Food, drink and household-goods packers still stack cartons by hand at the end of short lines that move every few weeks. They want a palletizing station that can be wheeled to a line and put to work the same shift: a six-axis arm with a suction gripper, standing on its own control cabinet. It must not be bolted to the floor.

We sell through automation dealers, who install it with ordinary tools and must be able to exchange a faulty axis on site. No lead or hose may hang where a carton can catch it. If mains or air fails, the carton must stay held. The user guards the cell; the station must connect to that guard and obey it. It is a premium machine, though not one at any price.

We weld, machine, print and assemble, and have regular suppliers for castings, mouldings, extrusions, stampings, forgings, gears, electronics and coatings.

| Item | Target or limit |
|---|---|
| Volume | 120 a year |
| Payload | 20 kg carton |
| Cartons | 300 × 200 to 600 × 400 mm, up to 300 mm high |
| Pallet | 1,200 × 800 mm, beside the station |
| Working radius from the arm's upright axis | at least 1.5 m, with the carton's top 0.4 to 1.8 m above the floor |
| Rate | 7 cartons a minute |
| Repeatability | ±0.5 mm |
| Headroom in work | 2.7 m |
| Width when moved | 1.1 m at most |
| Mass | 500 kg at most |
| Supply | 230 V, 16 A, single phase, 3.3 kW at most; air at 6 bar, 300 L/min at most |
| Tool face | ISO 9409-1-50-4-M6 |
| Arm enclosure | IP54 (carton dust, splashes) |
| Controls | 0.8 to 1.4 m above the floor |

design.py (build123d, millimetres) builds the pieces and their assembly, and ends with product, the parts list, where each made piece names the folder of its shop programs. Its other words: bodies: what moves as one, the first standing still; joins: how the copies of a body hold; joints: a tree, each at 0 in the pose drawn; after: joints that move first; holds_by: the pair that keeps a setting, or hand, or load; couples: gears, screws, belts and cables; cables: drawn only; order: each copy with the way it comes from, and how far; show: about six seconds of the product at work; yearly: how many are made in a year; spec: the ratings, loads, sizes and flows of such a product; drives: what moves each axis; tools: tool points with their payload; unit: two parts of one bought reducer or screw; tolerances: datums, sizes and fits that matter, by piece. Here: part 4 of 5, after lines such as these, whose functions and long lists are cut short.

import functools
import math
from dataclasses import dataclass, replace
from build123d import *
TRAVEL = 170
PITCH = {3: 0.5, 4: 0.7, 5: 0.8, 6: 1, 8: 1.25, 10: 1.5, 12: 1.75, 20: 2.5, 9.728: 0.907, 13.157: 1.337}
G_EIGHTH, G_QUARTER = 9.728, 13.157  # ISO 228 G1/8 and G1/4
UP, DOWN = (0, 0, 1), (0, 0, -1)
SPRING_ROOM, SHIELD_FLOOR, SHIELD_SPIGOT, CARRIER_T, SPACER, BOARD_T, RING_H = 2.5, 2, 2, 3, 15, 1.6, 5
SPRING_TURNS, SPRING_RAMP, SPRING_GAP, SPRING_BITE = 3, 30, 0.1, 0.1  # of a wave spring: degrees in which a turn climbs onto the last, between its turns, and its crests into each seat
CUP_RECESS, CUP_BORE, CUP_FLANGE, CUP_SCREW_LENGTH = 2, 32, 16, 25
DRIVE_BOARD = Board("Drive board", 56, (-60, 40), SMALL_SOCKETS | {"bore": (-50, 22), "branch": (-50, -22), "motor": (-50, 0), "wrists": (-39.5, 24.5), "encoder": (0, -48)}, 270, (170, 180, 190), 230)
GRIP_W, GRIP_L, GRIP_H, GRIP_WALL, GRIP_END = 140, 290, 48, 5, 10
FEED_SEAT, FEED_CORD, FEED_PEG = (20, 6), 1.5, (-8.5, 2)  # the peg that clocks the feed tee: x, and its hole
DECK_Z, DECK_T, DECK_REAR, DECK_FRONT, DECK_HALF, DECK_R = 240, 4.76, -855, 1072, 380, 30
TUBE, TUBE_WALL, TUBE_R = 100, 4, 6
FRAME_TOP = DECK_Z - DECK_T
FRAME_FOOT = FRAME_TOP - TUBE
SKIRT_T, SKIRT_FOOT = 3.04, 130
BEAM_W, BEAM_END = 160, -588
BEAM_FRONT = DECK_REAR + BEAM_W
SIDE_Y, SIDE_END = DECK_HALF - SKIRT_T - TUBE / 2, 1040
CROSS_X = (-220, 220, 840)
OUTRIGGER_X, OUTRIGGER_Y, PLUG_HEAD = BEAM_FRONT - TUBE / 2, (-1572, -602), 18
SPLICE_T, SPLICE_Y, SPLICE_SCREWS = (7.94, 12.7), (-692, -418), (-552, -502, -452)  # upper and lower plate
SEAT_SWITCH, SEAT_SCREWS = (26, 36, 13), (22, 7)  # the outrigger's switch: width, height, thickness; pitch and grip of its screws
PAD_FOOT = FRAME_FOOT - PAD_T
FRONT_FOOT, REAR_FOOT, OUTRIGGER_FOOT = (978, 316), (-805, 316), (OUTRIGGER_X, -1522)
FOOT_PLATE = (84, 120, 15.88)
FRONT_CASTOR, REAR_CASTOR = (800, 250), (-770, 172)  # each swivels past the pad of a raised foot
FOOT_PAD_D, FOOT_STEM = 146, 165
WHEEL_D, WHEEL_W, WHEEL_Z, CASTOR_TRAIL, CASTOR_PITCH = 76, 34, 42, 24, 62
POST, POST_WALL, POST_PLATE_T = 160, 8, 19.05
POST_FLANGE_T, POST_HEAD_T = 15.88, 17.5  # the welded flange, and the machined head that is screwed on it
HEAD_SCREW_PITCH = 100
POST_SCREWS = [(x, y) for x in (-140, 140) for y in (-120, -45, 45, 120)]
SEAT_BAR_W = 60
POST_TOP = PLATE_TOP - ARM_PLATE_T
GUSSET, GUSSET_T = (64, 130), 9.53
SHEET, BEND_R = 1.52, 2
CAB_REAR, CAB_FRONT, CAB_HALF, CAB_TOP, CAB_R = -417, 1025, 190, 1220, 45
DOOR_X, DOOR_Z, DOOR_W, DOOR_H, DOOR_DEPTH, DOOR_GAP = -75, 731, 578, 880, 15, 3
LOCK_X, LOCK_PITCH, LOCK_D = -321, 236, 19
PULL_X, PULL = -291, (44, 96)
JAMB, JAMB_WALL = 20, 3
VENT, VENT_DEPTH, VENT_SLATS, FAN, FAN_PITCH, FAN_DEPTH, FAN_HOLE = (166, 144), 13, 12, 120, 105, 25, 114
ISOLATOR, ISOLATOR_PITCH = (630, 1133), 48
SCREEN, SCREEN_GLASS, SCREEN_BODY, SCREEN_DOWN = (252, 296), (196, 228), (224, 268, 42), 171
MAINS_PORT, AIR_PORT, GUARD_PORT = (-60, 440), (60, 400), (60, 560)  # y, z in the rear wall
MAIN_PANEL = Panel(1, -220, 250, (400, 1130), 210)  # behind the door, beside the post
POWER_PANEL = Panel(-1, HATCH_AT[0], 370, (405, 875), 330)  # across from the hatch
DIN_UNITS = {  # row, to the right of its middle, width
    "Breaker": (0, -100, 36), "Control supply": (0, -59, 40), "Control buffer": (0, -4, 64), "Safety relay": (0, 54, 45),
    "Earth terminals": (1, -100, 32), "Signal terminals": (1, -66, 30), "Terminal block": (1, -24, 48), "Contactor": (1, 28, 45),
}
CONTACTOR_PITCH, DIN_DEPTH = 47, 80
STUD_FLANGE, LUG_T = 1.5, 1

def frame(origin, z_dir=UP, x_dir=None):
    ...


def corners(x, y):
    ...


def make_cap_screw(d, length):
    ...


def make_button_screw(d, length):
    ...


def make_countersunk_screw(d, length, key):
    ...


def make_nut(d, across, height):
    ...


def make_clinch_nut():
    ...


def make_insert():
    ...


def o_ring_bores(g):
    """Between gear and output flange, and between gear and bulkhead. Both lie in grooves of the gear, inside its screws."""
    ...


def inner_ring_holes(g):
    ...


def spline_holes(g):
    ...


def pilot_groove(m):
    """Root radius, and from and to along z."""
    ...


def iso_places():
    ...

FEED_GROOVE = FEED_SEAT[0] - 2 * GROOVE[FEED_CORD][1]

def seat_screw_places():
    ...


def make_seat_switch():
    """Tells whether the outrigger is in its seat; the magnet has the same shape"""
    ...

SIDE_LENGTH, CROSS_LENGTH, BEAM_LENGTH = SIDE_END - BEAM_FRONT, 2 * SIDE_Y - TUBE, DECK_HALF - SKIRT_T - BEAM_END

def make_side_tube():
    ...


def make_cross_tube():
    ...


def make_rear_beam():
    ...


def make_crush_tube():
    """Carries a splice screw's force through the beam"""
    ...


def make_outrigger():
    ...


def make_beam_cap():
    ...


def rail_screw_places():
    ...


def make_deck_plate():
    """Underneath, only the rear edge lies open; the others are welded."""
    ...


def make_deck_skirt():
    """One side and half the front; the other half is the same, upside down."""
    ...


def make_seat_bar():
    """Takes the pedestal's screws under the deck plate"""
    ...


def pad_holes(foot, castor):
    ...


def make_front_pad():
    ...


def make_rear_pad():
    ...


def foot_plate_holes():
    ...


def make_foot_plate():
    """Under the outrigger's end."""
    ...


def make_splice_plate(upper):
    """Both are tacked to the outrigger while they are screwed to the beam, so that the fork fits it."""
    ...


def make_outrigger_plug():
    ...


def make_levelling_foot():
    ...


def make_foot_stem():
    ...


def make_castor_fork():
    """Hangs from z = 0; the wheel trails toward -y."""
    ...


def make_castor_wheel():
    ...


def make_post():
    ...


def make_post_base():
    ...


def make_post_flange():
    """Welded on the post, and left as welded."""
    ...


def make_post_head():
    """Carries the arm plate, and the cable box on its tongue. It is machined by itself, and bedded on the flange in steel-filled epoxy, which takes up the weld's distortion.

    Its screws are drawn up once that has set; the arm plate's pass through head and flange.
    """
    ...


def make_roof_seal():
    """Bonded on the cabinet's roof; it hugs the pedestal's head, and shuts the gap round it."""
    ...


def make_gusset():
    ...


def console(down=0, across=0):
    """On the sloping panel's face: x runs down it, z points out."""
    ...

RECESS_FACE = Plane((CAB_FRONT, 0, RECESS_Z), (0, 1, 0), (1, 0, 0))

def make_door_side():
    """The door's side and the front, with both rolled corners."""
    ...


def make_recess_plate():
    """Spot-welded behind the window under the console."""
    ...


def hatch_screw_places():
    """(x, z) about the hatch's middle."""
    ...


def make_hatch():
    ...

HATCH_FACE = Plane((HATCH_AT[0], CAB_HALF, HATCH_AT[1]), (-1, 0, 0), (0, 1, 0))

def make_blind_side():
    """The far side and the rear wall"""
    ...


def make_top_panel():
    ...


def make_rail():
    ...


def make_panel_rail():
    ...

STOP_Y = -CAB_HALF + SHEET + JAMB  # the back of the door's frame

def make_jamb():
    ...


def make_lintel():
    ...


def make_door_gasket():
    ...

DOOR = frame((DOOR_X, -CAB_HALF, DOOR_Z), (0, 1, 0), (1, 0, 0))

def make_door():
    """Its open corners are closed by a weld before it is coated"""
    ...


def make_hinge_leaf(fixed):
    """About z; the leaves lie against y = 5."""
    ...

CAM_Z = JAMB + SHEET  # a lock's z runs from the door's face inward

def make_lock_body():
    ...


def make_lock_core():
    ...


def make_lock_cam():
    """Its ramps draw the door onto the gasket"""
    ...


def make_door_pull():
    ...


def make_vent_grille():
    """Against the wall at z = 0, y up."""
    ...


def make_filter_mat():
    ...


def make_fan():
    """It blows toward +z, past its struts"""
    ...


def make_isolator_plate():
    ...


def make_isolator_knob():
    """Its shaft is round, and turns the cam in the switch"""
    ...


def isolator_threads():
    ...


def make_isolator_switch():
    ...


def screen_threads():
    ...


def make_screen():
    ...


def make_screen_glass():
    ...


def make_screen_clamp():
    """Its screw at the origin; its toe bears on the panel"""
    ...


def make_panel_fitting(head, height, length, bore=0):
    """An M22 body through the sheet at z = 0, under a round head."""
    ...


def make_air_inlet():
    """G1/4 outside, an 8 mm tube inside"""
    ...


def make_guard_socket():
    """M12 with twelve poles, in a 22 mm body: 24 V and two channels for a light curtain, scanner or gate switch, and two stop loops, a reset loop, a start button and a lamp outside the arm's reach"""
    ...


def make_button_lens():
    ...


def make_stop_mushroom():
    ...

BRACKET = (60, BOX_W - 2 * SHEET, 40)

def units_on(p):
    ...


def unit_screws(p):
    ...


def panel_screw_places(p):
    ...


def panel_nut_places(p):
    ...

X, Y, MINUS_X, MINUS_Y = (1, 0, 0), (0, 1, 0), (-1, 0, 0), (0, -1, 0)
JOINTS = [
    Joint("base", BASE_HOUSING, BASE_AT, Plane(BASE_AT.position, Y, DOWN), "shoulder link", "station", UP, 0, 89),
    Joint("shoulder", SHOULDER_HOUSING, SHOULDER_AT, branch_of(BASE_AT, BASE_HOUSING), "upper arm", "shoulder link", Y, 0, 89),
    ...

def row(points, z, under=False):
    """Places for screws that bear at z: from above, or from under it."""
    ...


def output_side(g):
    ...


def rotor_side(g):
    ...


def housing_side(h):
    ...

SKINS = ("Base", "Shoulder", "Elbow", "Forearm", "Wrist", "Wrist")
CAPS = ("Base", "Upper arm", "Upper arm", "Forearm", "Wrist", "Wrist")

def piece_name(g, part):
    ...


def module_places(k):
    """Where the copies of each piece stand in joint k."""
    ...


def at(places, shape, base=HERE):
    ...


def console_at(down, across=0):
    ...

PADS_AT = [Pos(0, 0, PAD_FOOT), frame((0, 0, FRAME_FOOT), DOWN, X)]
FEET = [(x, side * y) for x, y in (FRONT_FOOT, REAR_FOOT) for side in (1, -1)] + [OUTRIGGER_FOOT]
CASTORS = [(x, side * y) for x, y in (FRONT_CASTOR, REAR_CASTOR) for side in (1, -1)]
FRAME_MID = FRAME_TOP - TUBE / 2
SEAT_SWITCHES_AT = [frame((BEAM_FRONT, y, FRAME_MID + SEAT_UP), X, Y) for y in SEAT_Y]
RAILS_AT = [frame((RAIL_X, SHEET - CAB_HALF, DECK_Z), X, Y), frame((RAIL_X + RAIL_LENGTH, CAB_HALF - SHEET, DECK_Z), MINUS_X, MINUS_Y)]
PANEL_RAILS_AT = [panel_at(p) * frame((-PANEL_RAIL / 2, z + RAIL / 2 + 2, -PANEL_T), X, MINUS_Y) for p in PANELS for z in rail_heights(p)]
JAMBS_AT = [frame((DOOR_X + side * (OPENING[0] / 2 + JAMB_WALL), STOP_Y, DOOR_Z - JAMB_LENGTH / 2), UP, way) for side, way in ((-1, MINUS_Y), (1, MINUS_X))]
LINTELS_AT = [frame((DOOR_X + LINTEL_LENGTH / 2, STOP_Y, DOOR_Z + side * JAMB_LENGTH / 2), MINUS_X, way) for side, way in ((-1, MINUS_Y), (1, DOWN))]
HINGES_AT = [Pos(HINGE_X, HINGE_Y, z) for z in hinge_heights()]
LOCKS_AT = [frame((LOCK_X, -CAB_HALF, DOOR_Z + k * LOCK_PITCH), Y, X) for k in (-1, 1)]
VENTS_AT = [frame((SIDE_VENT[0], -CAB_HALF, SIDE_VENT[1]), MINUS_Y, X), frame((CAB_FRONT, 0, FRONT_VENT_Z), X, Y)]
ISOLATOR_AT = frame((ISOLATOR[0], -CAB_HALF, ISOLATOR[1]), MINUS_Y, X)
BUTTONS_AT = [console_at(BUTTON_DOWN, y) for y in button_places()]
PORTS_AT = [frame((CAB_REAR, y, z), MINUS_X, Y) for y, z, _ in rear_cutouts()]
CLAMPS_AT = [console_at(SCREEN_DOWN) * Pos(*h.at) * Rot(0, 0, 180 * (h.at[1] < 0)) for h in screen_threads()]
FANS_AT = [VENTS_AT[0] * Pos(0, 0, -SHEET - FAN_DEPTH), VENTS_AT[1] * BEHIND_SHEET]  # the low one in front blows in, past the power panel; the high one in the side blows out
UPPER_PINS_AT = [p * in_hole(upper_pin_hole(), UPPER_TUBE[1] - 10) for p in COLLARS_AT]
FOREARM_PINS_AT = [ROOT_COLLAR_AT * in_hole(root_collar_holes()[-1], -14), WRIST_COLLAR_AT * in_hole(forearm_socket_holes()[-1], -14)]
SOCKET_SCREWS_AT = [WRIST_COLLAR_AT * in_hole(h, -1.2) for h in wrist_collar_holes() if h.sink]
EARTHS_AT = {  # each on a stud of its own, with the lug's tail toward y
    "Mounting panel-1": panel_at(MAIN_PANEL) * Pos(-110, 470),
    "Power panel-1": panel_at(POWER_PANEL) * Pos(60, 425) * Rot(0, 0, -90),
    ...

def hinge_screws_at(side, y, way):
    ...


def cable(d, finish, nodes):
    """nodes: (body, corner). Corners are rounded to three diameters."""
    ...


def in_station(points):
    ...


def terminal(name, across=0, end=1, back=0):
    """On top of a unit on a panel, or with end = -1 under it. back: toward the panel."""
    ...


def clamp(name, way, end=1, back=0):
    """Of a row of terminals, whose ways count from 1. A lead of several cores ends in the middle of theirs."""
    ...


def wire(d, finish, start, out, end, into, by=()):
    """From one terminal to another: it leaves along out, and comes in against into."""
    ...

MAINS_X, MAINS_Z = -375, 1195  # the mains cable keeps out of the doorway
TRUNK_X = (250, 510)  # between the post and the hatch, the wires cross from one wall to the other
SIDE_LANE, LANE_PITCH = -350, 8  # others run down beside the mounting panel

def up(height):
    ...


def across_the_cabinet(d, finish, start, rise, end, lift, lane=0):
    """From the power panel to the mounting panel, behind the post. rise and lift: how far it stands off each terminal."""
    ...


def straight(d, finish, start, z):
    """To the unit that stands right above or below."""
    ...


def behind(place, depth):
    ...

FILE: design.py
def power_wiring():
    """Mains, the 48 V bus and the control lines."""
    t, black, red = terminal, "black rubber", "red rubber"
    switch, second = (ISOLATOR[0], -CAB_HALF + 35, ISOLATOR[1] - 30), CONTACTOR_PITCH
    return [
        cable(10, black, in_station([(CAB_REAR - 45, *MAINS_PORT), (MAINS_X, *MAINS_PORT), (MAINS_X, -145, 700), (MAINS_X, -145, MAINS_Z), (500, -145, MAINS_Z), (*switch[:2], MAINS_Z), (*switch[:2], ISOLATOR[1] + 30)])),
        across_the_cabinet(8, black, switch, -160, t("Breaker", back=-12), 32),
        across_the_cabinet(8, black, t("Mains filter", 20), 30, t("Breaker", 0, -1, -12), -27),
        wire(8, black, t("Mains filter", -25, -1), up(-47), t("Power supply", 60, -1), up(-28)),
        across_the_cabinet(5, black, t("Mains filter", 30, -1, -10), -18, t("Control supply", 0, -1, 20), -18),
        wire(6, red, t("Power supply", 70), up(22), t("Bus buffer", -35), up(24)),
        wire(6, black, t("Power supply", 50, back=15), up(22), t("Bus buffer", -20, back=15), up(24)),
        straight(6, red, t("DC breaker", 0, -1), t("Bus buffer")[2]),
        across_the_cabinet(6, red, t("DC breaker", 6), 22, t("Contactor", second + 10), 22),
        wire(6, red, t("Contactor", second, -1), up(-22), t("Contactor", 0, -1), up(-22)),
        wire(6, red, t("Contactor", 5), up(22), clamp("Terminal block", 4), up(22)),
        across_the_cabinet(6, black, t("Bus buffer", 20, back=15), 22, clamp("Terminal block", 1, back=20), 32, lane=3),
        across_the_cabinet(5, red, t("Brake chopper", 60, back=-12), 24, clamp("Terminal block", 3, -1), -37, lane=1),
        across_the_cabinet(5, black, t("Brake chopper", 45, back=-12), 32, clamp("Terminal block", 2, -1), -45, lane=2),
        wire(3, red, t("DC breaker", -9), up(12), t("Control breaker"), up(12)),
        across_the_cabinet(4, red, t("Control breaker", 0, -1, -20), -16, t("Contactor", second, -1, 30), -16),
        wire(4, red, t("Contactor", second, back=30), up(16), t("Contactor", back=30), up(16)),
        wire(4, red, t("Contactor", 0, -1, 30), up(-16), clamp("Signal terminals", 4.5, -1, 30), up(-16)),
    ]


def control_wiring():
    """24 V, the safety circuit, the console, the fans and the air."""
    t, red, grey, tube = terminal, "red rubber", "grey rubber", "blue plastic"
    console_in, (_, y, foot), coils = lambda v: tuple(-console().z_dir * v), t("Controller", 0, -1), t("Contactor")[2]
    fan = lambda k, side: behind(VENTS_AT[k] * Pos(side * FAN / 2, 0), SHEET + FAN_DEPTH / 2)

    def beside(lane, end, lift):
        x, drop, side = -72 - lane * LANE_PITCH, 28 - 7 * lane, SIDE_LANE - lane * LANE_PITCH
        return wire(4, grey, t("Controller", x, -1), up(-drop), end, up(lift), by=[(side, y, foot - drop), (side, y, end[2] + lift)])

    def to_the_relay(d, finish, start, end, level):
        """It passes over the hatch."""
        return wire(d, finish, start, console_in(22), end, up(18), by=[(TRUNK_X[1], end[1], level), (TRUNK_X[0], end[1], end[2] + 18)])

    guard = t("Safety relay", -14, back=25)
    return [
        wire(5, red, t("Control supply"), up(18), t("Control buffer", -16), up(18)),
        straight(5, red, t("Control buffer", back=10), foot), straight(4, grey, t("Control buffer", 12, back=10), foot),
        wire(4, red, t("Control buffer", 22), up(15), t("Safety relay", -9), up(15)),
        straight(4, grey, t("Safety relay", back=10), foot), *[straight(4, grey, t("Safety relay", across, -1, 10), coils) for across in (-12, 10)],
        to_the_relay(5, "yellow rubber", behind(BUTTONS_AT[3], 48), t("Safety relay", 14), 915), to_the_relay(4, grey, behind(BUTTONS_AT[0] * Pos(6, 0), 38), t("Safety relay", 14, back=22), 900),
        wire(6, "yellow rubber", behind(PORTS_AT[2], 22), (22, 0, 0), guard, up(40), by=[(MAINS_X, guard[1], GUARD_PORT[1]), (MAINS_X, guard[1], guard[2] + 40)]),
        beside(0, clamp("Signal terminals", 2, -1, 30), -20), beside(1, t("Air regulator", -15), 20), beside(2, t("Air valve", 0, -1, -14), -20),
        wire(6, grey, t("Controller", 70), up(30), behind(console_at(SCREEN_DOWN), SCREEN_BODY[2]), console_in(60), by=[(TRUNK_X[0], y, 1130), (TRUNK_X[1], y, 1130)]),
        *[wire(4, grey, t("Controller", 40 - 15 * k), up(40 + 8 * k), behind(BUTTONS_AT[k] * Pos(-6, 0), 38), console_in(22), by=[(TRUNK_X[0], y, 1140 + 8 * k), (560, 20 * k, 980)]) for k in range(3)],
        wire(4, red, t("Controller", -20), up(64), fan(0, -1), (-40, 0, 0), by=[(TRUNK_X[0], y, 1164)]),
        wire(4, red, t("Controller", -35), up(72), fan(1, 1), (0, 40, 0), by=[(450, y, 1172), (450, 170, 1100), (450, 170, 320), (900, 100, 320)]),
        wire(8, tube, behind(PORTS_AT[1], 22), (30, 0, 0), t("Air regulator", 0, -1, 10), up(-70), by=[(-330, 90, 340)]),
        wire(6, tube, t("Air regulator", 10), up(22), t("Air valve", -8), up(22)),
    ]


# ================================================================ pieces, joins and order
def some(name, first, last=None):
    """some("Pin", 3): Pin-1 to Pin-3. some("Pin", 3, 5): Pin-3 to Pin-5."""
    return [f"{name}-{n}" for n in (range(first, last + 1) if last else range(1, first + 1))]


def of(k, *parts):
    """The copies of these parts in joint k."""
    names = []
    for part in parts:
        if part in ("housing", "cap", "gasket"):
            kinds = SKINS if part == "housing" else CAPS
            names.append(f"{kinds[k]} {part}-{kinds[: k + 1].count(kinds[k])}")
            continue
        name = piece_name(JOINTS[k].gear, part)
        counts = [len(module_places(n).get(name, ())) for n in range(k + 1)]
        names += some(name, sum(counts[:k]) + 1, sum(counts))
    return names


def of_panel(p, name, places):
    """The copies of a screw or nut on that panel."""
    before = len(places(MAIN_PANEL)) * (p is POWER_PANEL)
    return some(name, before + 1, before + len(places(p)))


def made(material, finish, *names, holes=()):
    return {name: {"folder": name.lower().replace(" ", "_"), "material": material, "finish": finish} | ({"threads": tapped(holes)} if holes else {}) for name in names}


def bought(name, finish, material, grams, threads=()):
    return {"bought": name, "finish": finish, "material": material, "grams": round(grams, 1)} | ({"threads": list(threads)} if threads else {})


def screw(d, length, kind="ISO4762"):
    return {"bought": f"{kind} M{d}x{length}"}


def thread(male, d, pitch, z0, z1):
    return {"male": male, "d": d, "pitch": pitch, "from": [0, 0, z0], "to": [0, 0, z1]}


def tapped(holes):
    return [{"male": False, "d": h.d, "pitch": PITCH[h.d], "from": list(h.at), "to": list(Vector(h.at) + Vector(h.along) * h.depth)} for h in holes]


def module_pieces(g):
    m, (stator, magnets, brake), (width, strip, _, free, force) = g.motor, g.motor.grams, g.motor.spring
    reducer = f"strain wave reducer {g.model}, ratio {g.ratio}, with crossed roller bearing"
    motor, holding = f"frameless servo motor {m.stator[0]} x {m.stator[2]} mm, 48 V, {m.rating}", f"spring-applied brake 24 V, {m.brake_torque} N m"
    holding += ", with hand release" * (m.board is DRIVE_BOARD)
    steel, ring = "bearing steel 100Cr6", f"absolute magnetic encoder ring {m.ring[0]} mm"
    race = lambda b, shields, share: bought(f"ball bearing {b[0]}-{shields}, {b[1]} x {b[2]} x {b[3]}", "steel", steel, share * (b[2] ** 2 - b[1] ** 2) * b[3] / 240)
    bores = zip(("Flange O-ring", "Spline O-ring", "Motor O-ring"), (*o_ring_bores(g), 2 * pilot_groove(m)[0]))
    pieces = {
        "Output seal": bought(f"thin-section lip seal {g.track:g} x {g.skirt} x {g.seal[1]}", "black rubber", "rubber NBR", g.skirt * g.seal[0] * g.seal[1] / 300),
        **{part: {"bought": f"O-ring {math.floor(bore)} x {m.cord}", "material": "rubber NBR", "finish": "black rubber"} for part, bore in bores},
        "Output dowel": {"bought": f"ISO2338 {g.mount.dowel}x{4 * g.mount.dowel}"},
        "Flexspline": bought(reducer, "steel", "alloy steel 42CrMo4", (0.06 if g.cup else 0.1) * g.grams),
        "Roller bearing outer ring": bought(reducer, "blackened steel", steel, 0.32 * g.grams),
        "Roller bearing inner ring": bought(reducer, "steel", steel, 0.28 * g.grams, tapped(inner_ring_holes(g))),
        "Circular spline": bought(reducer, "steel", "ductile iron", (0.19 if g.cup else 0.15) * g.grams, tapped(spline_holes(g))),
        "Wave generator": bought(reducer, "steel", steel, 0.15 * g.grams),
        "Output screw": screw(g.mount.screw, g.output_screw), "Spline screw": screw(*g.fixing[3:]), "Tie screw": screw(*m.shield[2:]), "Brake screw": screw(*m.brake[3:]),
        "Flange screw": screw(g.cup[2], CUP_SCREW_LENGTH) if g.cup else screw(3, g.keeper),
        "Shaft seal": bought(f"shaft lip seal DIN 3760 {m.bearing[1]} x {m.seal[0]} x {m.seal[1]}", "black rubber", "rubber NBR", m.seal[0] / 5),
        "Stator": bought(motor, "copper", "electrical steel M270-35A", stator), "Magnet rotor": bought(motor, "nickel", "steel C45", magnets),
        "Tube seal": bought(f"shaft lip seal {m.tube[0]} x {m.tube_seal[0]} x {m.tube_seal[1]}", "black rubber", "rubber FKM", m.tube_seal[0] / 10),
        "Bearing inner ring": race(m.bearing, "2RS", 0.35), "Bearing outer ring": race(m.bearing, "2RS", 0.65),
        "Tube bearing inner ring": race(m.tube_bearing, "ZZ", 0.45), "Tube bearing outer ring": race(m.tube_bearing, "ZZ", 0.55),
        "Wave spring": bought(f"nested wave spring for a {m.bearing[2]} mm bore, {SPRING_TURNS} turns of {width} x {strip}, {free} mm free, {force} N at {SPRING_ROOM} mm", "blackened steel", "spring steel",
                              m.bearing[2] * width * strip / 14.5) | {"flexible": True},
        "Brake": bought(holding, "zinc steel", "mild steel S235", 0.88 * brake), "Brake hub": bought(holding, "steel", "steel C45", 0.06 * brake),
        "Brake disc": bought(holding, "brown plastic", "phenolic laminate", 0.06 * brake),
        "Motor encoder ring": bought(ring, "dark grey plastic", "stainless steel 430", m.ring[0] / 2), "Output encoder ring": bought(ring + ", output", "dark grey plastic", "stainless steel 430", m.ring[0] / 2),
    }
    sized = lambda *parts: [piece_name(g, part) for part in parts]
    return ({piece_name(g, part): entry for part, entry in pieces.items()} | made("aluminium 7075-T6" if g.cup else ALLOY, "#77787a anodised aluminium", *sized("Output flange"))
            | made(ALLOY, "aluminium", *sized("Motor housing", "End shield", "Board carrier", "Encoder hub", *["Heat sink"] * bool(m.sink))) | made("alloy steel 42CrMo4", "steel", *sized("Rotor shaft", "Output tube"))
            | made("PA12", "white plastic", *sized("Cable bush")))


ALLOY, STEEL = "aluminium 6061-T6", "mild steel S235"
GREY, WHITE, SILVER, BLACK = "#3c3c3e paint", "#f1f1f3 paint", "#b9babe paint", "#111113 paint"


def all_pieces():
    skins = lambda part: [f"{s} {part}" for s in (SKINS if part == "housing" else CAPS)]
    m22 = lambda length: [thread(True, 22, 1, 0, -length)]
    foot, castor, hinge, lock = "levelling foot M20, pad 146", "swivel castor 76 mm, 250 kg", "butt hinge 54 x 52", "quarter-turn cam lock M19"
    isolator, screen, button = "rotary isolator handle, red", "touch screen 12 inch, 24 V 12 W", "lit push button 22 mm, 24 V"
    stop, cup = "emergency stop button 22 mm, two channels", "bellows suction cup 34 mm, G1/8, with check valve"
    return {
        **made(STEEL, GREY, "Deck plate", "Deck skirt", "Side tube", "Cross tube", "Rear beam", "Crush tube", "Beam cap", "Seat bar", "Outrigger", "Upper splice plate", "Lower splice plate"),
        **made(STEEL, GREY, "Front pad", holes=pad_holes(FRONT_FOOT, FRONT_CASTOR)), **made(STEEL, GREY, "Rear pad", holes=pad_holes(REAR_FOOT, REAR_CASTOR)), **made(STEEL, GREY, "Foot plate", holes=foot_plate_holes()),
        **made(STEEL, GREY, "Pedestal base", "Pedestal post", "Pedestal flange", "Pedestal head", "Gusset"),
        **made("steel DC01", WHITE, "Door side", "Recess plate", "Blind side", "Hatch", "Top panel", "Door"), **made(STEEL, WHITE, "Cabinet rail", "Panel rail", "Door jamb", "Door lintel"),
        **made("steel DC01", BLACK, "Cable box", "Cable duct", "Box bracket"), **made("galvanised steel DX51D", "zinc steel", "Mounting panel", "Power panel"),
        **made("foam", "black rubber", "Door gasket", *skins("gasket")), **made("felt", "grey felt", "Filter mat"), **made("rubber EPDM", "black rubber", "End gasket", "Roof seal"),
        **made("PA12", "#e4e4e6 plastic", "Vent grille"), **made("PA12", "#111113 plastic", "Collar cover", *skins("cap")), **made("aluminium A356", SILVER, *skins("housing")),
        **made(ALLOY, "#b9babe anodised aluminium", "Arm plate", "Arm foot", "Tool flange", "Gripper stem", "Gripper plate", "Exhaust cover", "End cover"),
        **made("aluminium 6063-T6", "#b9babe anodised aluminium", "Gripper body"),
        **made(ALLOY, "#111113 anodised aluminium", "Upper arm collar", "Upper arm tube", "Root collar", "Wrist collar", "Forearm socket", "Forearm tube"),
        **made("aluminium 5052-H32", "aluminium", "Cable plate"), **made("FR4", "green", "Drive board", "Wrist board"),
        **{name: entry for a in JOINTS for name, entry in module_pieces(a.gear).items()},
        "Outrigger plug": bought("ribbed tube plug 100 x 100", "#3c3c3e plastic", "HDPE", 90),
        **{name: bought("coded magnetic safety switch 36 x 26 x 13 with magnet, two contacts, 24 V", "black plastic", "PBT-GF30", 22) for name in ("Outrigger switch", "Outrigger magnet")},
        "Switch screw": screw(4, 12, "ISO7380"),
        "Levelling foot": bought(foot, "black plastic", "PA6-GF30", 380), "Foot stem": bought(foot, "zinc steel", STEEL, 430, [thread(True, 20, 2.5, 62, FOOT_STEM)]),
        "Castor fork": bought(castor, "zinc steel", STEEL, 750), "Castor wheel": bought(castor, "black plastic", "PA6", 190),
        "Hinge frame leaf": bought(hinge, "chrome", "zinc", 42), "Hinge door leaf": bought(hinge, "chrome", "zinc", 34),
        "Lock body": bought(lock, "chrome", "zinc", 45, [thread(True, LOCK_D, 1, 0, 18)]), "Lock core": bought(lock, "chrome", "zinc", 18, [thread(False, 4, 0.7, CAM_Z + 2.8, CAM_Z - 7)]),
        "Lock nut": bought("thin nut M19 x 1", "zinc steel", STEEL, 7, [thread(False, LOCK_D, 1, 0, 4)]), "Lock cam": bought("lock tongue 43 mm", "zinc steel", STEEL, 20),
        "Door pull": bought("snap-in flush pull 96 x 44", "black plastic", "ABS", 16), "Fan": bought("fan 120 mm, 24 V 4 W", "black plastic", "PBT-GF30", 160),
        "Isolator plate": bought(isolator, "#e0281c plastic", "PA6", 35), "Isolator knob": bought(isolator, "#e0281c plastic", "PA6", 30),
        "Isolator switch": bought("two-pole isolator switch 230 V 25 A", "grey plastic", "PA6 V0", 170, tapped(isolator_threads())),
        "Touch screen": bought(screen, "#2c2c2e plastic", "ABS V0", 1700, tapped(screen_threads())), "Screen glass": bought(screen, "#050505 plastic", "glass", 180),
        "Screen clamp": bought("panel clamp for the screen", "zinc steel", STEEL, 35),
        "Push button": bought(button, "chrome", "stainless steel 304", 40, m22(20)), "Reset lens": bought(button, "#4030b0 plastic", "PC", 1),
        "Pause lens": bought(button, "#58b0d8 plastic", "PC", 1), "Start lens": bought(button, "#b8dc40 plastic", "PC", 1),
        "Stop button": bought(stop, "chrome", "zinc", 70, m22(20)), "Stop mushroom": bought(stop, "#d81c18 plastic", "PA6", 15),
        "Mains gland": bought("cable gland M22 with strain relief", "black plastic", "PA6", 14, m22(10)), "Air inlet": bought("bulkhead air coupling G1/4", "nickel", "brass CW617N", 70, [thread(False, G_QUARTER, PITCH[G_QUARTER], 18, 6), *m22(22)]),
        "Guard socket": bought("panel socket M12, twelve poles, 30 V 1.5 A", "nickel", "brass CW617N", 45, m22(22)),
        "Blanking plug": bought("blanking plug 22 mm", "#48484a plastic", "PA6", 6, m22(9)), "Panel nut": bought("panel nut M22 x 1", "nickel", "brass CW617N", 8, [thread(False, 22, 1, 0, 4)]),
        "Controller": bought("robot controller with CAN FD and 16 + 16 I/O, 24 V 60 W", "dark grey paint", ALLOY, 2600),
        "Power supply": bought("power supply 230 V to 48 V 62 A, 3000 W", "aluminium", ALLOY, 4000),
        "Brake chopper": bought("braking chopper 54 V with 300 W resistor", "aluminium", ALLOY, 1100), "Mains filter": bought("mains filter 230 V 20 A", "zinc steel", STEEL, 550),
        "Bus buffer": bought("capacitor buffer module 48 V 40 A, 1.5 kJ", "aluminium", ALLOY, 1200), "Control buffer": bought("capacitor buffer module 24 V 20 A, 200 J, with mains-fail signal", "aluminium", ALLOY, 740),
        "Air regulator": bought("air filter regulator G1/4, 10 bar, with pressure switch 24 V", "grey plastic", "zinc", 420), "Air valve": bought("solenoid air valve 24 V 2 W, latching, G1/4", "aluminium", ALLOY, 230),
        "DIN rail": bought("DIN rail EN 60715 35 x 7.5", "zinc steel", STEEL, 90), "Breaker": bought("two-pole circuit breaker 230 V C16", "white plastic", "PA6 V0", 230),
        "Control supply": bought("power supply 230 V to 24 V 5 A, 120 W", "aluminium", ALLOY, 600),
        "Safety relay": bought("safety relay 24 V, two-channel inputs for stop button, outside stop and safeguard, monitored reset, off-delay 1 s", "yellow plastic", "PA6 V0", 320),
        "Contactor": bought("contactor 60 V DC 63 A, three poles, mirror contact, coil 24 V", "dark grey plastic", "PA6 V0", 480),
        "Terminal block": bought("terminal blocks 16 mm2, 76 A, four ways, bridged in pairs", "grey plastic", "PA6 V0", 140),
        "Signal terminals": bought("terminal blocks 2.5 mm2, 24 A, five ways", "grey plastic", "PA6 V0", 45), "Earth terminals": bought("earth terminal blocks 6 mm2, four ways", "green plastic", "PA6 V0", 90),
        "DC breaker": bought("DC circuit breaker 80 V 50 A", "black plastic", "PA6 V0", 110), "Control breaker": bought("DC circuit breaker 80 V 2 A", "black plastic", "PA6 V0", 100),
        "Earth stud": bought("flanged earthing weld stud M6 x 10", "copper", STEEL, 4.2, [thread(True, 6, 1, STUD_FLANGE, 10)]), "Earth lug": bought("earth ring terminal M6", "tin", "copper", 2),
        "Earth nut": bought("serrated lock nut M6", "zinc steel", STEEL, 2.5, [thread(False, 6, 1, 0, 5)]),
        "Grommet": bought("split grommet 24 mm, bore 19", "black rubber", "rubber NBR", 1.5), "Edge strip": bought("edge protection strip", "black rubber", "rubber EPDM", 1.2),
        "Encoder head": bought("absolute encoder read head, two tracks, SSI on RS-422, 5 V", "black plastic", "PBT-GF30", 6),
        "Thermal pad": bought("thermal gap pad 40 x 16 x 1.5, 6 W/mK, insulating", "grey rubber", "silicone", 3),
        "Board spacer": bought("hex spacer M3 x 15, male and female", "nickel", "brass C360", 3, [thread(True, 3, 0.5, 0, -5), thread(False, 3, 0.5, SPACER, SPACER - 8)]),
        "Ejector": bought("multi-stage vacuum ejector cartridge with non-return flaps, 3.1 bar, 123 L/min", "black plastic", "PA6-GF30", 24, [thread(True, 12, 1.75, 0, 8.5)]),
        "Feed tee": bought("push-in cartridge tee 6 to 2 x 4 mm, with cable seal", "black plastic", "PBT-GF30", 6),
        "Feed O-ring": {"bought": f"O-ring {math.floor(FEED_GROOVE)} x {FEED_CORD}", "material": "rubber NBR", "finish": "black rubber"},
        "Vacuum gauge": bought("vacuum gauge M8", "white plastic", "PC", 9, [thread(True, 8, 1.25, 0, -GRIP_WALL - 2)]),
        "Vacuum switch": bought("pressure switch M8, 0 to 1 bar over the air round its body, 12 to 24 V", "black plastic", "PBT-GF30", 9, [thread(True, 8, 1.25, 0, 8.5)]),
        "Vent valve": bought("solenoid vent valve M12, 12 V 1 W, shut without power", "black plastic", "PBT-GF30", 28, [thread(True, 12, 1.75, 0, 8.5)]),
        "Tool socket": bought("socket for 6 mm air tube and four poles, 30 V 1 A", "black plastic", "PBT-GF30", 6), "Tool plug": bought("plug for 6 mm air tube and four poles, 30 V 1 A", "black plastic", "PBT-GF30", 8),
        "Cup fitting": bought(cup, "aluminium", ALLOY, 6, [thread(True, G_EIGHTH, PITCH[G_EIGHTH], 0, 6.5)]), "Suction cup": bought(cup, "#58585a rubber", "rubber NBR", 11),
        "Splice screw": screw(12, 120, "ISO10642"), "Foot lock nut": {"bought": "ISO4035 M20"}, "Castor screw": screw(8, 16), "Pedestal screw": screw(12, 40),
        **{name: {"bought": "CLINCH M4"} for name in ("Hinge nut", "Hatch nut", "Box nut", "Unit nut")},
        "Vent insert": {"bought": "INSERT M4x8"}, "Fan screw": screw(4, 35), "Isolator screw": screw(4, 12, "ISO7380"), "Screen screw": screw(4, 10),
        "Collar dowel": {"bought": "ISO2338 5x20"}, "Wrist collar dowel": {"bought": "ISO2338 3x12"}, "Tool dowel": {"bought": "ISO2338 6x14"},
        **{name: {"bought": f"ISO2338 5x{length}", "finish": "blackened steel"} for name, length in (("Upper arm pin", 10), ("Forearm pin", 14))}, "Stem dowel": {"bought": "ISO2338 3x12"},
        **{name: {"bought": "ISO2338 8x20"} for name in ("Arm plate dowel", "Arm foot dowel")}, "Socket screw": screw(5, 16, "ISO10642") | {"finish": "blackened steel"}, "Sink screw": screw(4, 35),
        "Cap screw": screw(3, 12) | {"finish": "blackened steel"}, "Stem foot screw": screw(5, 16), "Gripper screw": screw(6, 16), "Wrist collar screw": screw(4, 16),
        "End cover screw": screw(4, 16) | {"finish": "blackened steel"},
        **{name: screw(4, 8, "ISO7380") for name in ("Hinge screw", "Lock screw", "Box screw", "Hatch screw", "Unit screw")},
        "DIN rail screw": screw(4, 6, "ISO7380"), "Cabinet screw": screw(5, 10), "Panel screw": screw(5, 8), "Bracket screw": screw(6, 12),
        "Head screw": screw(10, 20), "Arm plate screw": screw(10, 45), "Arm foot screw": screw(10, 30), **{name: screw(3, 6) for name in ("Encoder screw", "Cable plate screw")},
        **{name: screw(6, 20) for name in ("Collar screw", "Stem screw")},
    }


def earthing(copy):
    """Its stud, lug and nut."""
    return [f"Earth {part}-{list(EARTHS_AT).index(copy) + 1}" for part in ("stud", "lug", "nut")]


def all_bodies():
    bodies = {
        "station": ["Deck plate-1"], "shoulder link": [],
        "upper arm": [*some("Upper arm collar", 2), *some("Collar dowel", 2), *some("Collar screw", 24), *some("Collar cover", 2), "Upper arm tube-1", *some("Upper arm pin", 2)], "elbow link": [],
        "forearm": ["Root collar-1", "Forearm tube-1", "Wrist collar-1", "Wrist collar dowel-1", *some("Wrist collar screw", 8), "Forearm socket-1", *some("Socket screw", 8), *some("Forearm pin", 2)],
        "wrist link": [],
        "tool": ["Tool flange-1", "Tool dowel-1", "Gripper stem-1", "Gripper plate-1", "Gripper body-1", "Exhaust cover-1", "End cover-1", "Feed tee-1", "Vacuum switch-1", *some("End gasket", 2), *some("Ejector", 2),
                 "Tool socket-1", "Tool plug-1", "Stem dowel-1", "Vacuum gauge-1", "Vent valve-1", "Feed O-ring-1",
                 *[c for name in ("Stem screw", "Stem foot screw", "Gripper screw", "End cover screw") for c in some(name, 4)], *some("Cup fitting", 18), *some("Suction cup", 18)],
        "door": ["Door-1", "Door pull-1", *some("Hinge door leaf", 3), *some("Hinge screw", 7, 12), *some("Hinge nut", 7, 12), *some("Lock body", 2), *some("Lock nut", 2), *earthing("Door-1")],
        **{f"lock {n}": [f"Lock core-{n}", f"Lock cam-{n}", f"Lock screw-{n}"] for n in (1, 2)}, "isolator knob": ["Isolator knob-1"],
    }
    for k, a in enumerate(JOINTS):
        bodies[a.held] += of(k, "housing", "cap", "gasket", *housing_side(a.housing))
        bodies[a.driven] += of(k, *output_side(a.gear))
        bodies[f"{a.name} rotor"] = of(k, *rotor_side(a.gear))
    return bodies


def joined(kind, first, *others):
    return [[first, other, kind] for other in others]


def paired(kind, firsts, seconds):
    return [[a, b, kind] for a, b in zip(firsts, seconds)]


DRIVEN_LINKS = ("Arm foot-1", "Base housing-1", "Forearm housing-1", "Root collar-1", "Wrist housing-2", "Tool flange-1")


def module_joins(k):
    one = lambda part, n=0: of(k, part)[n]
    return [
        *joined("glue", one("Output tube"), one("Output flange"), one("Cable bush"), one("Output encoder ring")), [one("Output dowel"), DRIVEN_LINKS[k], "press"],
        [one("Stator"), one("Motor housing"), "glue"], *joined("press", one("Motor housing"), one("Shaft seal"), one("Bearing outer ring")), [one("Output seal"), one("housing"), "press"],
        *joined("press", one("Rotor shaft"), *of(k, "Bearing inner ring", "Wave generator")), *joined("glue", one("Rotor shaft"), *of(k, "Magnet rotor", "Brake hub", "Encoder hub")),
        [one("Grommet"), one("Cable plate"), "snap"],
        *joined("glue", one("Encoder hub"), *of(k, "Motor encoder ring", "Tube bearing outer ring")), [one("Tube seal"), one("Wave generator"), "press"],
        *(paired("glue", of(k, "Thermal pad"), of(k, "Heat sink")) if JOINTS[k].motor.sink else []),
    ]


def all_joins():
    """Welds are MIG fillets on the frames and TIG seams, ground flush, on the cabinet. Earth studs are stud-welded, and masked when their piece is coated.

    Glue is epoxy on the link tubes, stators, magnets, cable bushes, tool socket and plug, pedestal head and edge strip, and retaining compound on the other seats in the joints.
    Encoder rings and hubs take a weak one, so that they can be drawn off. The door's gasket, the roof seal and the thermal pads are self-adhesive.
    """
    return [
        *[[f"Side tube-{n}", other, "weld"] for n in (1, 2) for other in ("Rear beam-1", *some("Cross tube", 3), f"Front pad-{3 - n}", "Deck plate-1")],
        *joined("weld", "Rear beam-1", *some("Beam cap", 2), *some("Crush tube", 3), *some("Rear pad", 2)), *joined("weld", "Deck plate-1", *some("Deck skirt", 2), *some("Seat bar", 2), *some("Cross tube", 3)),
        *joined("weld", "Outrigger-1", "Foot plate-1", "Upper splice plate-1", "Lower splice plate-1"), ["Outrigger plug-1", "Outrigger-1", "press"],
        *joined("weld", "Pedestal post-1", "Pedestal base-1", "Pedestal flange-1", *some("Gusset", 4)), *joined("weld", "Pedestal base-1", *some("Gusset", 4)), ["Pedestal head-1", "Pedestal flange-1", "glue"],
        *joined("weld", "Door side-1", "Recess plate-1", "Blind side-1", "Top panel-1", "Cabinet rail-1", *some("Panel rail", 3, 4), *some("Door jamb", 2), *some("Door lintel", 2)),
        *joined("weld", "Blind side-1", "Top panel-1", "Cabinet rail-2", *some("Panel rail", 2)), ["Cable duct-1", "Cable box-1", "weld"], *joined("glue", "Door gasket-1", *some("Door jamb", 2), *some("Door lintel", 2)),
        *joined("press", "Door side-1", *some("Hinge nut", 6)), *joined("press", "Door-1", *some("Hinge nut", 7, 12)), ["Door pull-1", "Door-1", "snap"],
        *joined("press", "Vent grille-1", *some("Vent insert", 4)), *joined("press", "Vent grille-2", *some("Vent insert", 5, 8)),  # melted in
        *joined("press", "Blind side-1", *some("Hatch nut", 6)), *joined("press", "Box bracket-1", *some("Box nut", 4)),
        *joined("press", "Mounting panel-1", *of_panel(MAIN_PANEL, "Unit nut", panel_nut_places)), *joined("press", "Power panel-1", *of_panel(POWER_PANEL, "Unit nut", panel_nut_places)),
        *[[earthing(copy)[0], copy, "weld"] for copy in EARTHS_AT], ["Edge strip-1", "Cable box-1", "glue"], *paired("glue", RISER_BUSHES, ["Pedestal head-1", "Arm foot-1"]),
        *paired("glue", LEAD_BUSHES, ["Rear beam-1", "Rear beam-1", "Deck plate-1"]),
        *[[f"DIN rail-{DIN_UNITS[copy[:-2]][0] + 1}", copy, "snap"] for copy in DIN_COPIES],
        *paired("glue", some("Upper arm collar", 2), ["Upper arm tube-1"] * 2), *paired("snap", some("Collar cover", 2), some("Upper arm collar", 2)),
        *paired("press", some("Collar dowel", 2), ["Shoulder housing-1", "Elbow housing-1"]), *joined("glue", "Forearm tube-1", "Root collar-1", "Forearm socket-1"),
        *paired("press", some("Upper arm pin", 2), some("Upper arm collar", 2)), *paired("press", some("Forearm pin", 2), ["Root collar-1", "Forearm socket-1"]),
        *joined("press", "Pedestal head-1", *some("Arm plate dowel", 2)), ["Arm foot dowel-1", "Arm foot-1", "press"], ["Stem dowel-1", "Gripper stem-1", "press"],
        ["Roof seal-1", "Top panel-1", "glue"], ["Tool socket-1", "Tool flange-1", "glue"], ["Tool plug-1", "Gripper stem-1", "glue"],
        ["Wrist collar dowel-1", "Wrist housing-1", "press"], ["Tool dowel-1", "Tool flange-1", "press"],
        *[join for k in range(6) for join in module_joins(k)],
    ]


RISER_BUSHES = some("Cable bush 94", 2, 3)
LEAD_BUSHES = some("Cable bush 60", 3, 5)
DIN_COPIES = [*[f"{name}-1" for name in DIN_UNITS], "Contactor-2"]


def put(copies, way=None, travel=0):
    step = {"put": [copies] if isinstance(copies, str) else list(copies)}
    return step | ({"from": [round(v, 4) for v in way], "travel": travel} if way else {})


def led(copies, *moves):
    """The moves run from its place outward."""
    return put(copies) | {"path": [list(move) for move in moves]}


def group(name, steps, way, travel):
    """Built aside, then put in as one."""
    return [{"group": name, "steps": steps}, put(f"@{name}", way, travel)]


def against(way):
    return tuple(-v for v in way)


def module_steps(k):
    """The gear is screwed to the link that it drives; all the rest goes in from the cap's end. Screws that carry a link's load, and those on the motor, get thread locker.

    A split shim in the running gap backs the output seal while the housing slides over it. The motor housing is warmed for the front bearing.
    The tie screws are left finger-tight while the rotor is turned slowly, so that the mesh centres the motor in its pilot's play, and are drawn up crosswise as it turns.
    For service a joint comes off its link whole: with cap off and harness drawn out, it is turned from screw to screw under its keyholes.
    """
    a, g = JOINTS[k], JOINTS[k].gear
    way, back, far = a.out, against(a.out), a.housing.length + 40
    step = lambda *parts, travel=far: put(of(k, *parts), way, travel)
    front, rear = zip(of(k, "Bearing inner ring"), of(k, "Bearing outer ring"))
    spacers = of(k, "Board spacer")
    gear = [put(of(k, "Flexspline", "Roller bearing outer ring", "Roller bearing inner ring", "Circular spline")), put(of(k, "Flange O-ring"), back, 10), step("Spline O-ring", travel=10)]
    output = [put(of(k, "Output flange")), step("Output tube", travel=25), put(of(k, "Cable bush"), back, 25), put(of(k, "Output seal"), back, 20),
              *group(f"{a.name} gear", gear, way, far), put(of(k, "Flange screw"), back if g.cup else way, 45)]
    sink = [step(part) for part in ("Heat sink", "Sink screw", "Thermal pad") if a.motor.sink]
    return [
        step("Output dowel", travel=30), *group(f"{a.name} output", output, way, 30), step("Output screw", travel=100), step("housing"), step("Spline screw"),
        *group(f"{a.name} motor", [
            put(of(k, "Motor housing")), put(of(k, "Motor O-ring")) | {"in_place": "opened"}, put(of(k, "Shaft seal"), back, 15), step("Stator", travel=70),
            *group(f"{a.name} rotor", [put(of(k, "Rotor shaft")), step("Magnet rotor", travel=110), put(front, back, 50), put(rear, way, 60)], way, 110),
            step("Wave spring", travel=60), step("End shield", travel=60), put(of(k, "Wave generator"), back, 25), put(of(k, "Tube seal"), back, 10)], way, far),
        step("Tie screw"), step("Brake", "Brake hub", "Brake disc"), step("Board carrier"), step("Brake screw"),
        step("Encoder hub"), step("Motor encoder ring"), step("Tube bearing inner ring", "Tube bearing outer ring"), step("Output encoder ring"),
        step("Encoder head"), step("Encoder screw"), *sink, put(spacers[:4], way, far), step(a.motor.board.name), put(spacers[4:], way, far),
        step("Cable plate"), step("Cable plate screw"), step("Grommet"),
        step("gasket", travel=100), step("cap", travel=100), step("Cap screw", travel=110),
    ]


def earth_steps(copy):
    return [put(part, Plane(EARTHS_AT[copy]).z_dir, 15) for part in earthing(copy)]


def base_steps():
    outrigger = [put("Outrigger-1"), put("Foot plate-1", DOWN, 20), put("Upper splice plate-1", UP, 20), put("Lower splice plate-1", DOWN, 20), put("Outrigger plug-1", MINUS_Y, 30),
                 put("Outrigger magnet-1", X, 20), put(some("Switch screw", 3, 4), X, 30)]
    pedestal = [put("Pedestal base-1"), put("Pedestal post-1", UP, 20), put(some("Gusset", 4), UP, 20), put("Pedestal flange-1", UP, 20), *earth_steps("Pedestal post-1"),
                put("Pedestal head-1", UP, 20), put(some("Head screw", 4), UP, 35), put(RISER_BUSHES[0], UP, 25), put(some("Arm plate dowel", 2), UP, 20)]
    return [
        put("Rear beam-1"), put(some("Crush tube", 3), UP, 110), put(some("Side tube", 2), X, 20), put(some("Cross tube", 3), UP, 120), put("Beam cap-1", MINUS_Y, 20), put("Beam cap-2", Y, 20), put("Deck plate-1", UP, 20),
        put("Deck skirt-1", MINUS_Y, 400), put("Deck skirt-2", Y, 400), put(some("Seat bar", 2), DOWN, 120), put(some("Front pad", 2) + some("Rear pad", 2), DOWN, 20),
        put("Outrigger switch-1", X, 20), put(some("Switch screw", 2), X, 30), put(LEAD_BUSHES[:2], X, 25), put(LEAD_BUSHES[2], UP, 25),
        *group("outrigger", outrigger, MINUS_Y, 200), put(some("Splice screw", 3), UP, 130),
        *[put([f"Castor fork-{n}", f"Castor wheel-{n}"], DOWN, 130) for n in range(1, 5)],
        *[led([f"Castor screw-{4 * n + k}" for n in range(4) for k in pair], (0, 0, -20), (aside, 0, 0), (0, 0, -110)) for pair, aside in (((1, 2), -15), ((3, 4), 15))],
        *[step for n in range(1, 6) for step in group(f"foot {n}", [put([f"Levelling foot-{n}", f"Foot stem-{n}"]), put(f"Foot lock nut-{n}", UP, 60)], DOWN, 170)],
        *group("pedestal", pedestal, UP, 20), led(some("Pedestal screw", 4), (0, 0, 50), (-300, 0, 0)), led(some("Pedestal screw", 5, 8), (0, 0, 50), (300, 0, 0)),
    ]


def panel_steps(p, name):
    """Built and wired on the bench, then put in straight through the door or the hatch."""
    way = (0, -p.side, 0)
    steps = [put(f"{name}-1"), put(of_panel(p, "Unit nut", panel_nut_places), against(way), 20), *earth_steps(f"{name}-1"),
             put([f"{unit}-1" for unit in units_on(p)], way, 20), put(of_panel(p, "Unit screw", unit_screws), way, 90)]
    if p is MAIN_PANEL:
        steps += [put(some("DIN rail", 2), way, 20), put(some("DIN rail screw", 4), way, 90), put(DIN_COPIES, way, 90)]
    return [*group(name.lower(), steps, way, 2 * CAB_HALF), put(of_panel(p, "Panel screw", panel_screw_places), way, 2 * CAB_HALF)]

def cabinet_steps():
    out, inside, below = tuple(console().z_dir), tuple(-console().z_dir), (0, 0, -1000)
    vents = []
    for n, way in ((1, MINUS_Y), (2, X)):
        vents += group(f"vent {n}", [put(f"Vent grille-{n}"), put(some("Vent insert", 4 * n - 3, 4 * n), against(way), 15), put(f"Filter mat-{n}", against(way), 15)], way, 20)
        vents += [led(f"Fan-{n}", Vector(way) * -60, below), led(some("Fan screw", 4 * n - 3, 4 * n), Vector(way) * -80, below)]
    shell = [
        put("Door side-1"), put(some("Hinge nut", 6), Y, 400), *earth_steps("Door side-1"), put("Recess plate-1", MINUS_X, 100),
        put(["Cabinet rail-1", *some("Panel rail", 3, 4), *some("Door jamb", 2)], Y, 40), put(some("Door lintel", 2), Y, 40),
        *group("blind side", [put("Blind side-1"), put(["Cabinet rail-2", *some("Panel rail", 2)], MINUS_Y, 40), put(some("Hatch nut", 6), MINUS_Y, 20)], MINUS_X, 100),
        put("Top panel-1", UP, 20), put("Door gasket-1", MINUS_Y, 30), *vents,
        led("Isolator switch-1", (0, 80, 0), below), put(["Isolator plate-1", "Isolator knob-1"], MINUS_Y, 20), put(some("Isolator screw", 4), MINUS_Y, 20),
        put(["Touch screen-1", "Screen glass-1"], out, 60), put(some("Screen clamp", 4), inside, 50), put(some("Screen screw", 4), inside, 20),
        *[put([f"Push button-{n}", f"{lens} lens-1"], out, 50) for n, lens in enumerate(("Reset", "Pause", "Start"), 1)], put(["Stop button-1", "Stop mushroom-1"], out, 60), put(some("Panel nut", 4), inside, 50),
        put(["Mains gland-1", "Air inlet-1", "Guard socket-1"], MINUS_X, 30), put(some("Panel nut", 5, 7), X, 30), put(some("Blanking plug", 4), UP, 20), put(some("Panel nut", 8, 11), DOWN, 20),
    ]
    return [
        *group("cabinet", shell, UP, 1000), put(some("Cabinet screw", 8), DOWN, 20), *panel_steps(MAIN_PANEL, "Mounting panel"), *panel_steps(POWER_PANEL, "Power panel"), put("Roof seal-1", UP, 30),
        *group("hatch", [put("Hatch-1"), *earth_steps("Hatch-1")], Y, 30), put(some("Hatch screw", 6), Y, 20),
        *group("box bracket", [put("Box bracket-1"), put(some("Box nut", 2), Y, 20), put(some("Box nut", 3, 4), MINUS_Y, 20)], UP, 20), put(some("Bracket screw", 2), UP, 50),
    ]


def box_steps():
    box = [put("Cable box-1"), put("Cable duct-1", X, 20), put("Edge strip-1", DOWN, 60), put("Blanking plug-5", MINUS_Y, 20), put("Panel nut-12", Y, 20)]
    return [{"group": "cable box", "steps": box}, led("@cable box", (0, 0, BRACKET[2] + 5), (-250, 0, 0)), put(some("Box screw", 2), MINUS_Y, 20), put(some("Box screw", 3, 4), Y, 20)]


def door_steps():
    door = [put("Door-1"), put(some("Hinge nut", 7, 12), Y, 20), put("Door pull-1", MINUS_Y, 30), *[put([f"Lock body-{n}", f"Lock core-{n}"], MINUS_Y, 40) for n in (1, 2)], put(some("Lock nut", 2), Y, 30),
            *earth_steps("Door-1")]
    ajar = {"aside": {copy: [0, -500, 0] for step in door for copy in step["put"]}}
    return [*group("door", door, MINUS_Y, 40), led(some("Lock cam", 2), (0, 10, 0), (60, 0, 0), (0, -200, 0)) | ajar, led(some("Lock screw", 2), (0, 15, 0), (40, 0, 0), (0, -200, 0)) | ajar,
            *[put([f"Hinge frame leaf-{n}", f"Hinge door leaf-{n}"], MINUS_Y, 20) for n in (1, 2, 3)], put(some("Hinge screw", 12), MINUS_Y, 20)]


def collar_steps(n, way):
    return [put(f"Collar dowel-{n}", way, 30), put(f"Upper arm collar-{n}", way, 30), put(some("Collar screw", 12 * n - 11, 12 * n), way, 100), put(f"Collar cover-{n}", way, 100)]


def inward(copies, places):
    """Each along its own axis."""
    return [put(copy, Plane(place).z_dir, 30) for copy, place in zip(copies, places)]


def arm_steps():
    """The inner joints are built up from the foot, the outer ones back from the tool flange. They meet at the upper arm's tube; pins clock the tubes, and a jig centres them while the bonds cure.

    The arm is built and run in on a stand, and goes onto the pedestal whole.
    For service, the covers slide along the tube and the upper arm parts at its collars' screws; the wrist comes off at the socket's screws, and the gripper at the tool flange.
    Each joint is then set with its notches in line, and the controller stores the output encoder's reading as its zero.
    """
    forearm = [put("Forearm socket-1"), put("Forearm tube-1", X, 60), put("Root collar-1", X, 60), *inward(some("Forearm pin", 2), FOREARM_PINS_AT)]
    outer = [put("Tool flange-1"), put("Tool socket-1", UP, 40), *module_steps(5), *module_steps(4), put("Wrist collar dowel-1", X, 20), put("Wrist collar-1", X, 20), put(some("Wrist collar screw", 8), X, 80),
             *group("forearm", forearm, X, 40), *inward(some("Socket screw", 8), SOCKET_SCREWS_AT), *module_steps(3), *module_steps(2), *collar_steps(2, DOWN)]
    stem = [put("Gripper stem-1"), put("Tool plug-1", UP, 20), put("Stem dowel-1", DOWN, 20), put("Gripper plate-1", DOWN, 20), put(some("Stem foot screw", 4), DOWN, 25)]
    gripper = [put("Gripper body-1"), *group("feed", [put("Feed tee-1"), put("Feed O-ring-1") | {"in_place": "opened"}], UP, 50), *group("stem", stem, UP, 20), put(some("Gripper screw", 4), UP, 25),
               put("End gasket-1", MINUS_Y, 10), put("End gasket-2", Y, 10), *group("exhaust", [put("Exhaust cover-1"), put(some("Ejector", 2), Y, 20)], MINUS_Y, 120),
               *group("vent", [put("End cover-1"), put("Vent valve-1", MINUS_Y, 20), put("Vacuum switch-1", MINUS_Y, 20)], Y, 60), put(some("End cover screw", 2), MINUS_Y, 25), put(some("End cover screw", 3, 4), Y, 25),
               put("Vacuum gauge-1", X, 15), *[put([f"Cup fitting-{n}", f"Suction cup-{n}"], DOWN, 15) for n in range(1, 19)]]
    foot = [put("Arm foot-1"), put("Arm foot dowel-1", DOWN, 20), put("Arm plate-1", DOWN, 20), put(some("Arm foot screw", 8), DOWN, 40), led(RISER_BUSHES[1], (30, 0, 0), (0, 0, 100))]
    arm = [*foot, *module_steps(0), *module_steps(1), *collar_steps(1, UP), put("Upper arm tube-1", UP, 80), *group("outer arm", outer, UP, 80), *inward(some("Upper arm pin", 2), UPPER_PINS_AT)]
    return [*group("arm", arm, UP, 20), led(some("Arm plate screw", 4), (0, 0, -100), (0, -400, 0)), put("Tool dowel-1", DOWN, 20), *group("gripper", gripper, DOWN, 20),
            *[led(f"Stem screw-{n}", (0, 0, -30), (math.copysign(100, x), 0, 0)) for n, (x, _) in enumerate(iso_places(), 1)]]


def arm_joints():
    joints = []
    for k, a in enumerate(JOINTS):
        on, moves = (a.driven, a.held) if k < 2 else (a.held, a.driven)
        hinge = {"type": "hinge", "at": list(a.place.position), "axis": list(a.axis)}
        joints += [hinge | {"name": a.name, "on": on, "moves": moves, "range": [a.straight - TRAVEL, a.straight + TRAVEL]}, hinge | {"name": f"{a.name} rotor", "on": a.held, "moves": f"{a.name} rotor"}]
    return joints


def pose(base, shoulder, elbow, tool, roll=0, seconds=1.2):
    """The wrist keeps the gripper plumb."""
    return {"move": {"base": base, "shoulder": shoulder, "elbow": elbow, "forearm roll": roll, "wrist pitch": -shoulder - elbow, "tool roll": tool}, "seconds": seconds}


if __name__ == "__main__":
    assembly = Compound(children=[
        Pos(0, 0, FRAME_TOP) * make_deck_plate(),  # Deck plate-1
        *at([Pos(0, 0, SKIRT_FOOT), frame((0, 0, FRAME_TOP), DOWN, X)], make_deck_skirt()),  # Deck skirt
        *at([frame((BEAM_FRONT, side * SIDE_Y, FRAME_MID), X, (0, -side, 0)) for side in (-1, 1)], make_side_tube()),  # Side tube
        *at([frame((x, -CROSS_LENGTH / 2, FRAME_MID), Y, X) for x in CROSS_X], make_cross_tube()),  # Cross tube
        frame((DECK_REAR + BEAM_W / 2, BEAM_END, FRAME_MID), Y, MINUS_X) * make_rear_beam(),  # Rear beam-1
        *at(row([(OUTRIGGER_X, y) for y in SPLICE_SCREWS], FRAME_FOOT), make_crush_tube()),  # Crush tube
        *at([frame((DECK_REAR + BEAM_W / 2, y, FRAME_MID), Y, X) for y in (BEAM_END - SKIRT_T, DECK_HALF - SKIRT_T)], make_beam_cap()),  # Beam cap
        *at(row([(side * (CROSS_X[1] - TUBE / 2 - SEAT_BAR_W / 2), 0) for side in (-1, 1)], FRAME_TOP - POST_PLATE_T), make_seat_bar()),  # Seat bar
        *at(PADS_AT, make_front_pad()),  # Front pad
        *at(PADS_AT, make_rear_pad()),  # Rear pad
        frame((OUTRIGGER_X, OUTRIGGER_Y[0], FRAME_MID), Y, MINUS_X) * make_outrigger(),  # Outrigger-1
        Pos(*OUTRIGGER_FOOT, FRAME_FOOT - FOOT_PLATE[2]) * make_foot_plate(),  # Foot plate-1
        frame((OUTRIGGER_X, OUTRIGGER_Y[0], FRAME_MID), Y, MINUS_X) * make_outrigger_plug(),  # Outrigger plug-1
        Pos(OUTRIGGER_X, 0, FRAME_TOP) * make_splice_plate(True),  # Upper splice plate-1
        Pos(OUTRIGGER_X, 0, FRAME_FOOT - SPLICE_T[1]) * make_splice_plate(False),  # Lower splice plate-1
        *at(row([(OUTRIGGER_X, y) for y in SPLICE_SCREWS], FRAME_TOP + SPLICE_T[0]), make_countersunk_screw(12, 120, 8)),  # Splice screw
        SEAT_SWITCHES_AT[0] * make_seat_switch(),  # Outrigger switch-1
        SEAT_SWITCHES_AT[1] * make_seat_switch(),  # Outrigger magnet-1
        *at([s * p for s in SEAT_SWITCHES_AT for p in row(seat_screw_places(), SEAT_SCREWS[1])], make_button_screw(4, 12)),  # Switch screw
        *at(row(FEET, 0), make_levelling_foot()),  # Levelling foot
        *at(row(FEET, 0), make_foot_stem()),  # Foot stem
        *at(row(FEET[:4], PAD_FOOT, True) + row(FEET[4:], FRAME_FOOT - FOOT_PLATE[2], True), make_nut(20, 30, 10)),  # Foot lock nut
        *at(row(CASTORS, PAD_FOOT), make_castor_fork()),  # Castor fork
        *at([frame((x, y - CASTOR_TRAIL, WHEEL_Z), X, Y) for x, y in CASTORS], make_castor_wheel()),  # Castor wheel
        *at(row([(x + u, y + v) for x, y in CASTORS for u, v in corners(CASTOR_PITCH, CASTOR_PITCH)], PAD_FOOT - 4, True), make_cap_screw(8, 16)),  # Castor screw
        Pos(0, 0, DECK_Z) * make_post_base(),  # Pedestal base-1
        Pos(0, 0, DECK_Z + POST_PLATE_T) * make_post(),  # Pedestal post-1
        Pos(0, 0, POST_TOP - POST_HEAD_T - POST_FLANGE_T) * make_post_flange(),  # Pedestal flange-1
        Pos(0, 0, POST_TOP - POST_HEAD_T) * make_post_head(),  # Pedestal head-1
        *at(row(corners(HEAD_SCREW_PITCH, HEAD_SCREW_PITCH), POST_TOP - 11), make_cap_screw(10, 20)),  # Head screw
        *at([Rot(0, 0, 90 * k) * frame((POST / 2, GUSSET_T / 2, DECK_Z + POST_PLATE_T), MINUS_Y, X) for k in range(4)], make_gusset()),  # Gusset
        *at(row(POST_SCREWS, DECK_Z + POST_PLATE_T), make_cap_screw(12, 40)),  # Pedestal screw
        make_door_side(),  # Door side-1
        RECESS_FACE.offset(-2 * SHEET).location * make_recess_plate(),  # Recess plate-1
        make_blind_side(),  # Blind side-1
        HATCH_FACE.location * make_hatch(),  # Hatch-1
        *at(row(hatch_screw_places(), -SHEET, True), make_clinch_nut(), HATCH_FACE.location),  # Hatch nut
        *at(row(hatch_screw_places(), SHEET), make_button_screw(4, 8), HATCH_FACE.location),  # Hatch screw
        make_top_panel(),  # Top panel-1
        Pos(0, 0, CAB_TOP) * make_roof_seal(),  # Roof seal-1
        *at(RAILS_AT, make_rail()),  # Cabinet rail
        *at(PANEL_RAILS_AT, make_panel_rail()),  # Panel rail
        *at(JAMBS_AT, make_jamb()),  # Door jamb
        *at(LINTELS_AT, make_lintel()),  # Door lintel
        *at(row(rail_screw_places(), FRAME_TOP, True), make_cap_screw(5, 10)),  # Cabinet screw
        frame((DOOR_X, STOP_Y - JAMB_WALL, DOOR_Z), MINUS_Y, X) * make_door_gasket(),  # Door gasket-1
        DOOR * make_door(),  # Door-1
        *at(HINGES_AT, make_hinge_leaf(True)),  # Hinge frame leaf
        *at(HINGES_AT, make_hinge_leaf(False)),  # Hinge door leaf
        *at([p for side in (1, -1) for p in hinge_screws_at(side, -CAB_HALF - 3.5, MINUS_Y)], make_button_screw(4, 8)),  # Hinge screw
        *at([p for side in (1, -1) for p in hinge_screws_at(side, SHEET - CAB_HALF, Y)], make_clinch_nut()),  # Hinge nut
        *at(LOCKS_AT, make_lock_body()),  # Lock body
        *at(LOCKS_AT, make_lock_core()),  # Lock core
        *at([p * Pos(0, 0, SHEET) for p in LOCKS_AT], make_nut(LOCK_D, 24, 4)),  # Lock nut
        *at(LOCKS_AT, make_lock_cam()),  # Lock cam
        *at([p * Pos(0, 0, CAM_Z + 3) for p in LOCKS_AT], make_button_screw(4, 8)),  # Lock screw
        frame((PULL_X, -CAB_HALF, DOOR_Z), Y, X) * make_door_pull(),  # Door pull-1
        *at(VENTS_AT, make_vent_grille()),  # Vent grille
        *at([v * p for v in VENTS_AT for p in row(corners(FAN_PITCH, FAN_PITCH), 0, True)], make_insert()),  # Vent insert
        *at(VENTS_AT, make_filter_mat()),  # Filter mat
        *at(FANS_AT, make_fan()),  # Fan
        *at([v * p for v in VENTS_AT for p in row(corners(FAN_PITCH, FAN_PITCH), -SHEET - FAN_DEPTH, True)], make_cap_screw(4, 35)),  # Fan screw
        ISOLATOR_AT * make_isolator_plate(),  # Isolator plate-1
        ISOLATOR_AT * make_isolator_knob(),  # Isolator knob-1
        ISOLATOR_AT * Pos(0, 0, -SHEET) * make_isolator_switch(),  # Isolator switch-1
        *at(row(corners(ISOLATOR_PITCH, ISOLATOR_PITCH), 4.5), make_button_screw(4, 12), ISOLATOR_AT),  # Isolator screw
        console_at(SCREEN_DOWN) * make_screen(),  # Touch screen-1
        console_at(SCREEN_DOWN) * make_screen_glass(),  # Screen glass-1
        *at(CLAMPS_AT, make_screen_clamp()),  # Screen clamp
        *at([p * frame((0, 0, -3), DOWN, X) for p in CLAMPS_AT], make_cap_screw(4, 10)),  # Screen screw
        *at(BUTTONS_AT[:3], make_panel_fitting(27, 2.5, 38)),  # Push button
        BUTTONS_AT[0] * make_button_lens(),  # Reset lens-1
        BUTTONS_AT[1] * make_button_lens(),  # Pause lens-1
        BUTTONS_AT[2] * make_button_lens(),  # Start lens-1
        BUTTONS_AT[3] * make_panel_fitting(30, 16, 48),  # Stop button-1
        BUTTONS_AT[3] * make_stop_mushroom(),  # Stop mushroom-1
        PORTS_AT[0] * make_panel_fitting(28, 22, 10, 10),  # Mains gland-1
        PORTS_AT[1] * make_air_inlet(),  # Air inlet-1
        PORTS_AT[2] * make_guard_socket(),  # Guard socket-1
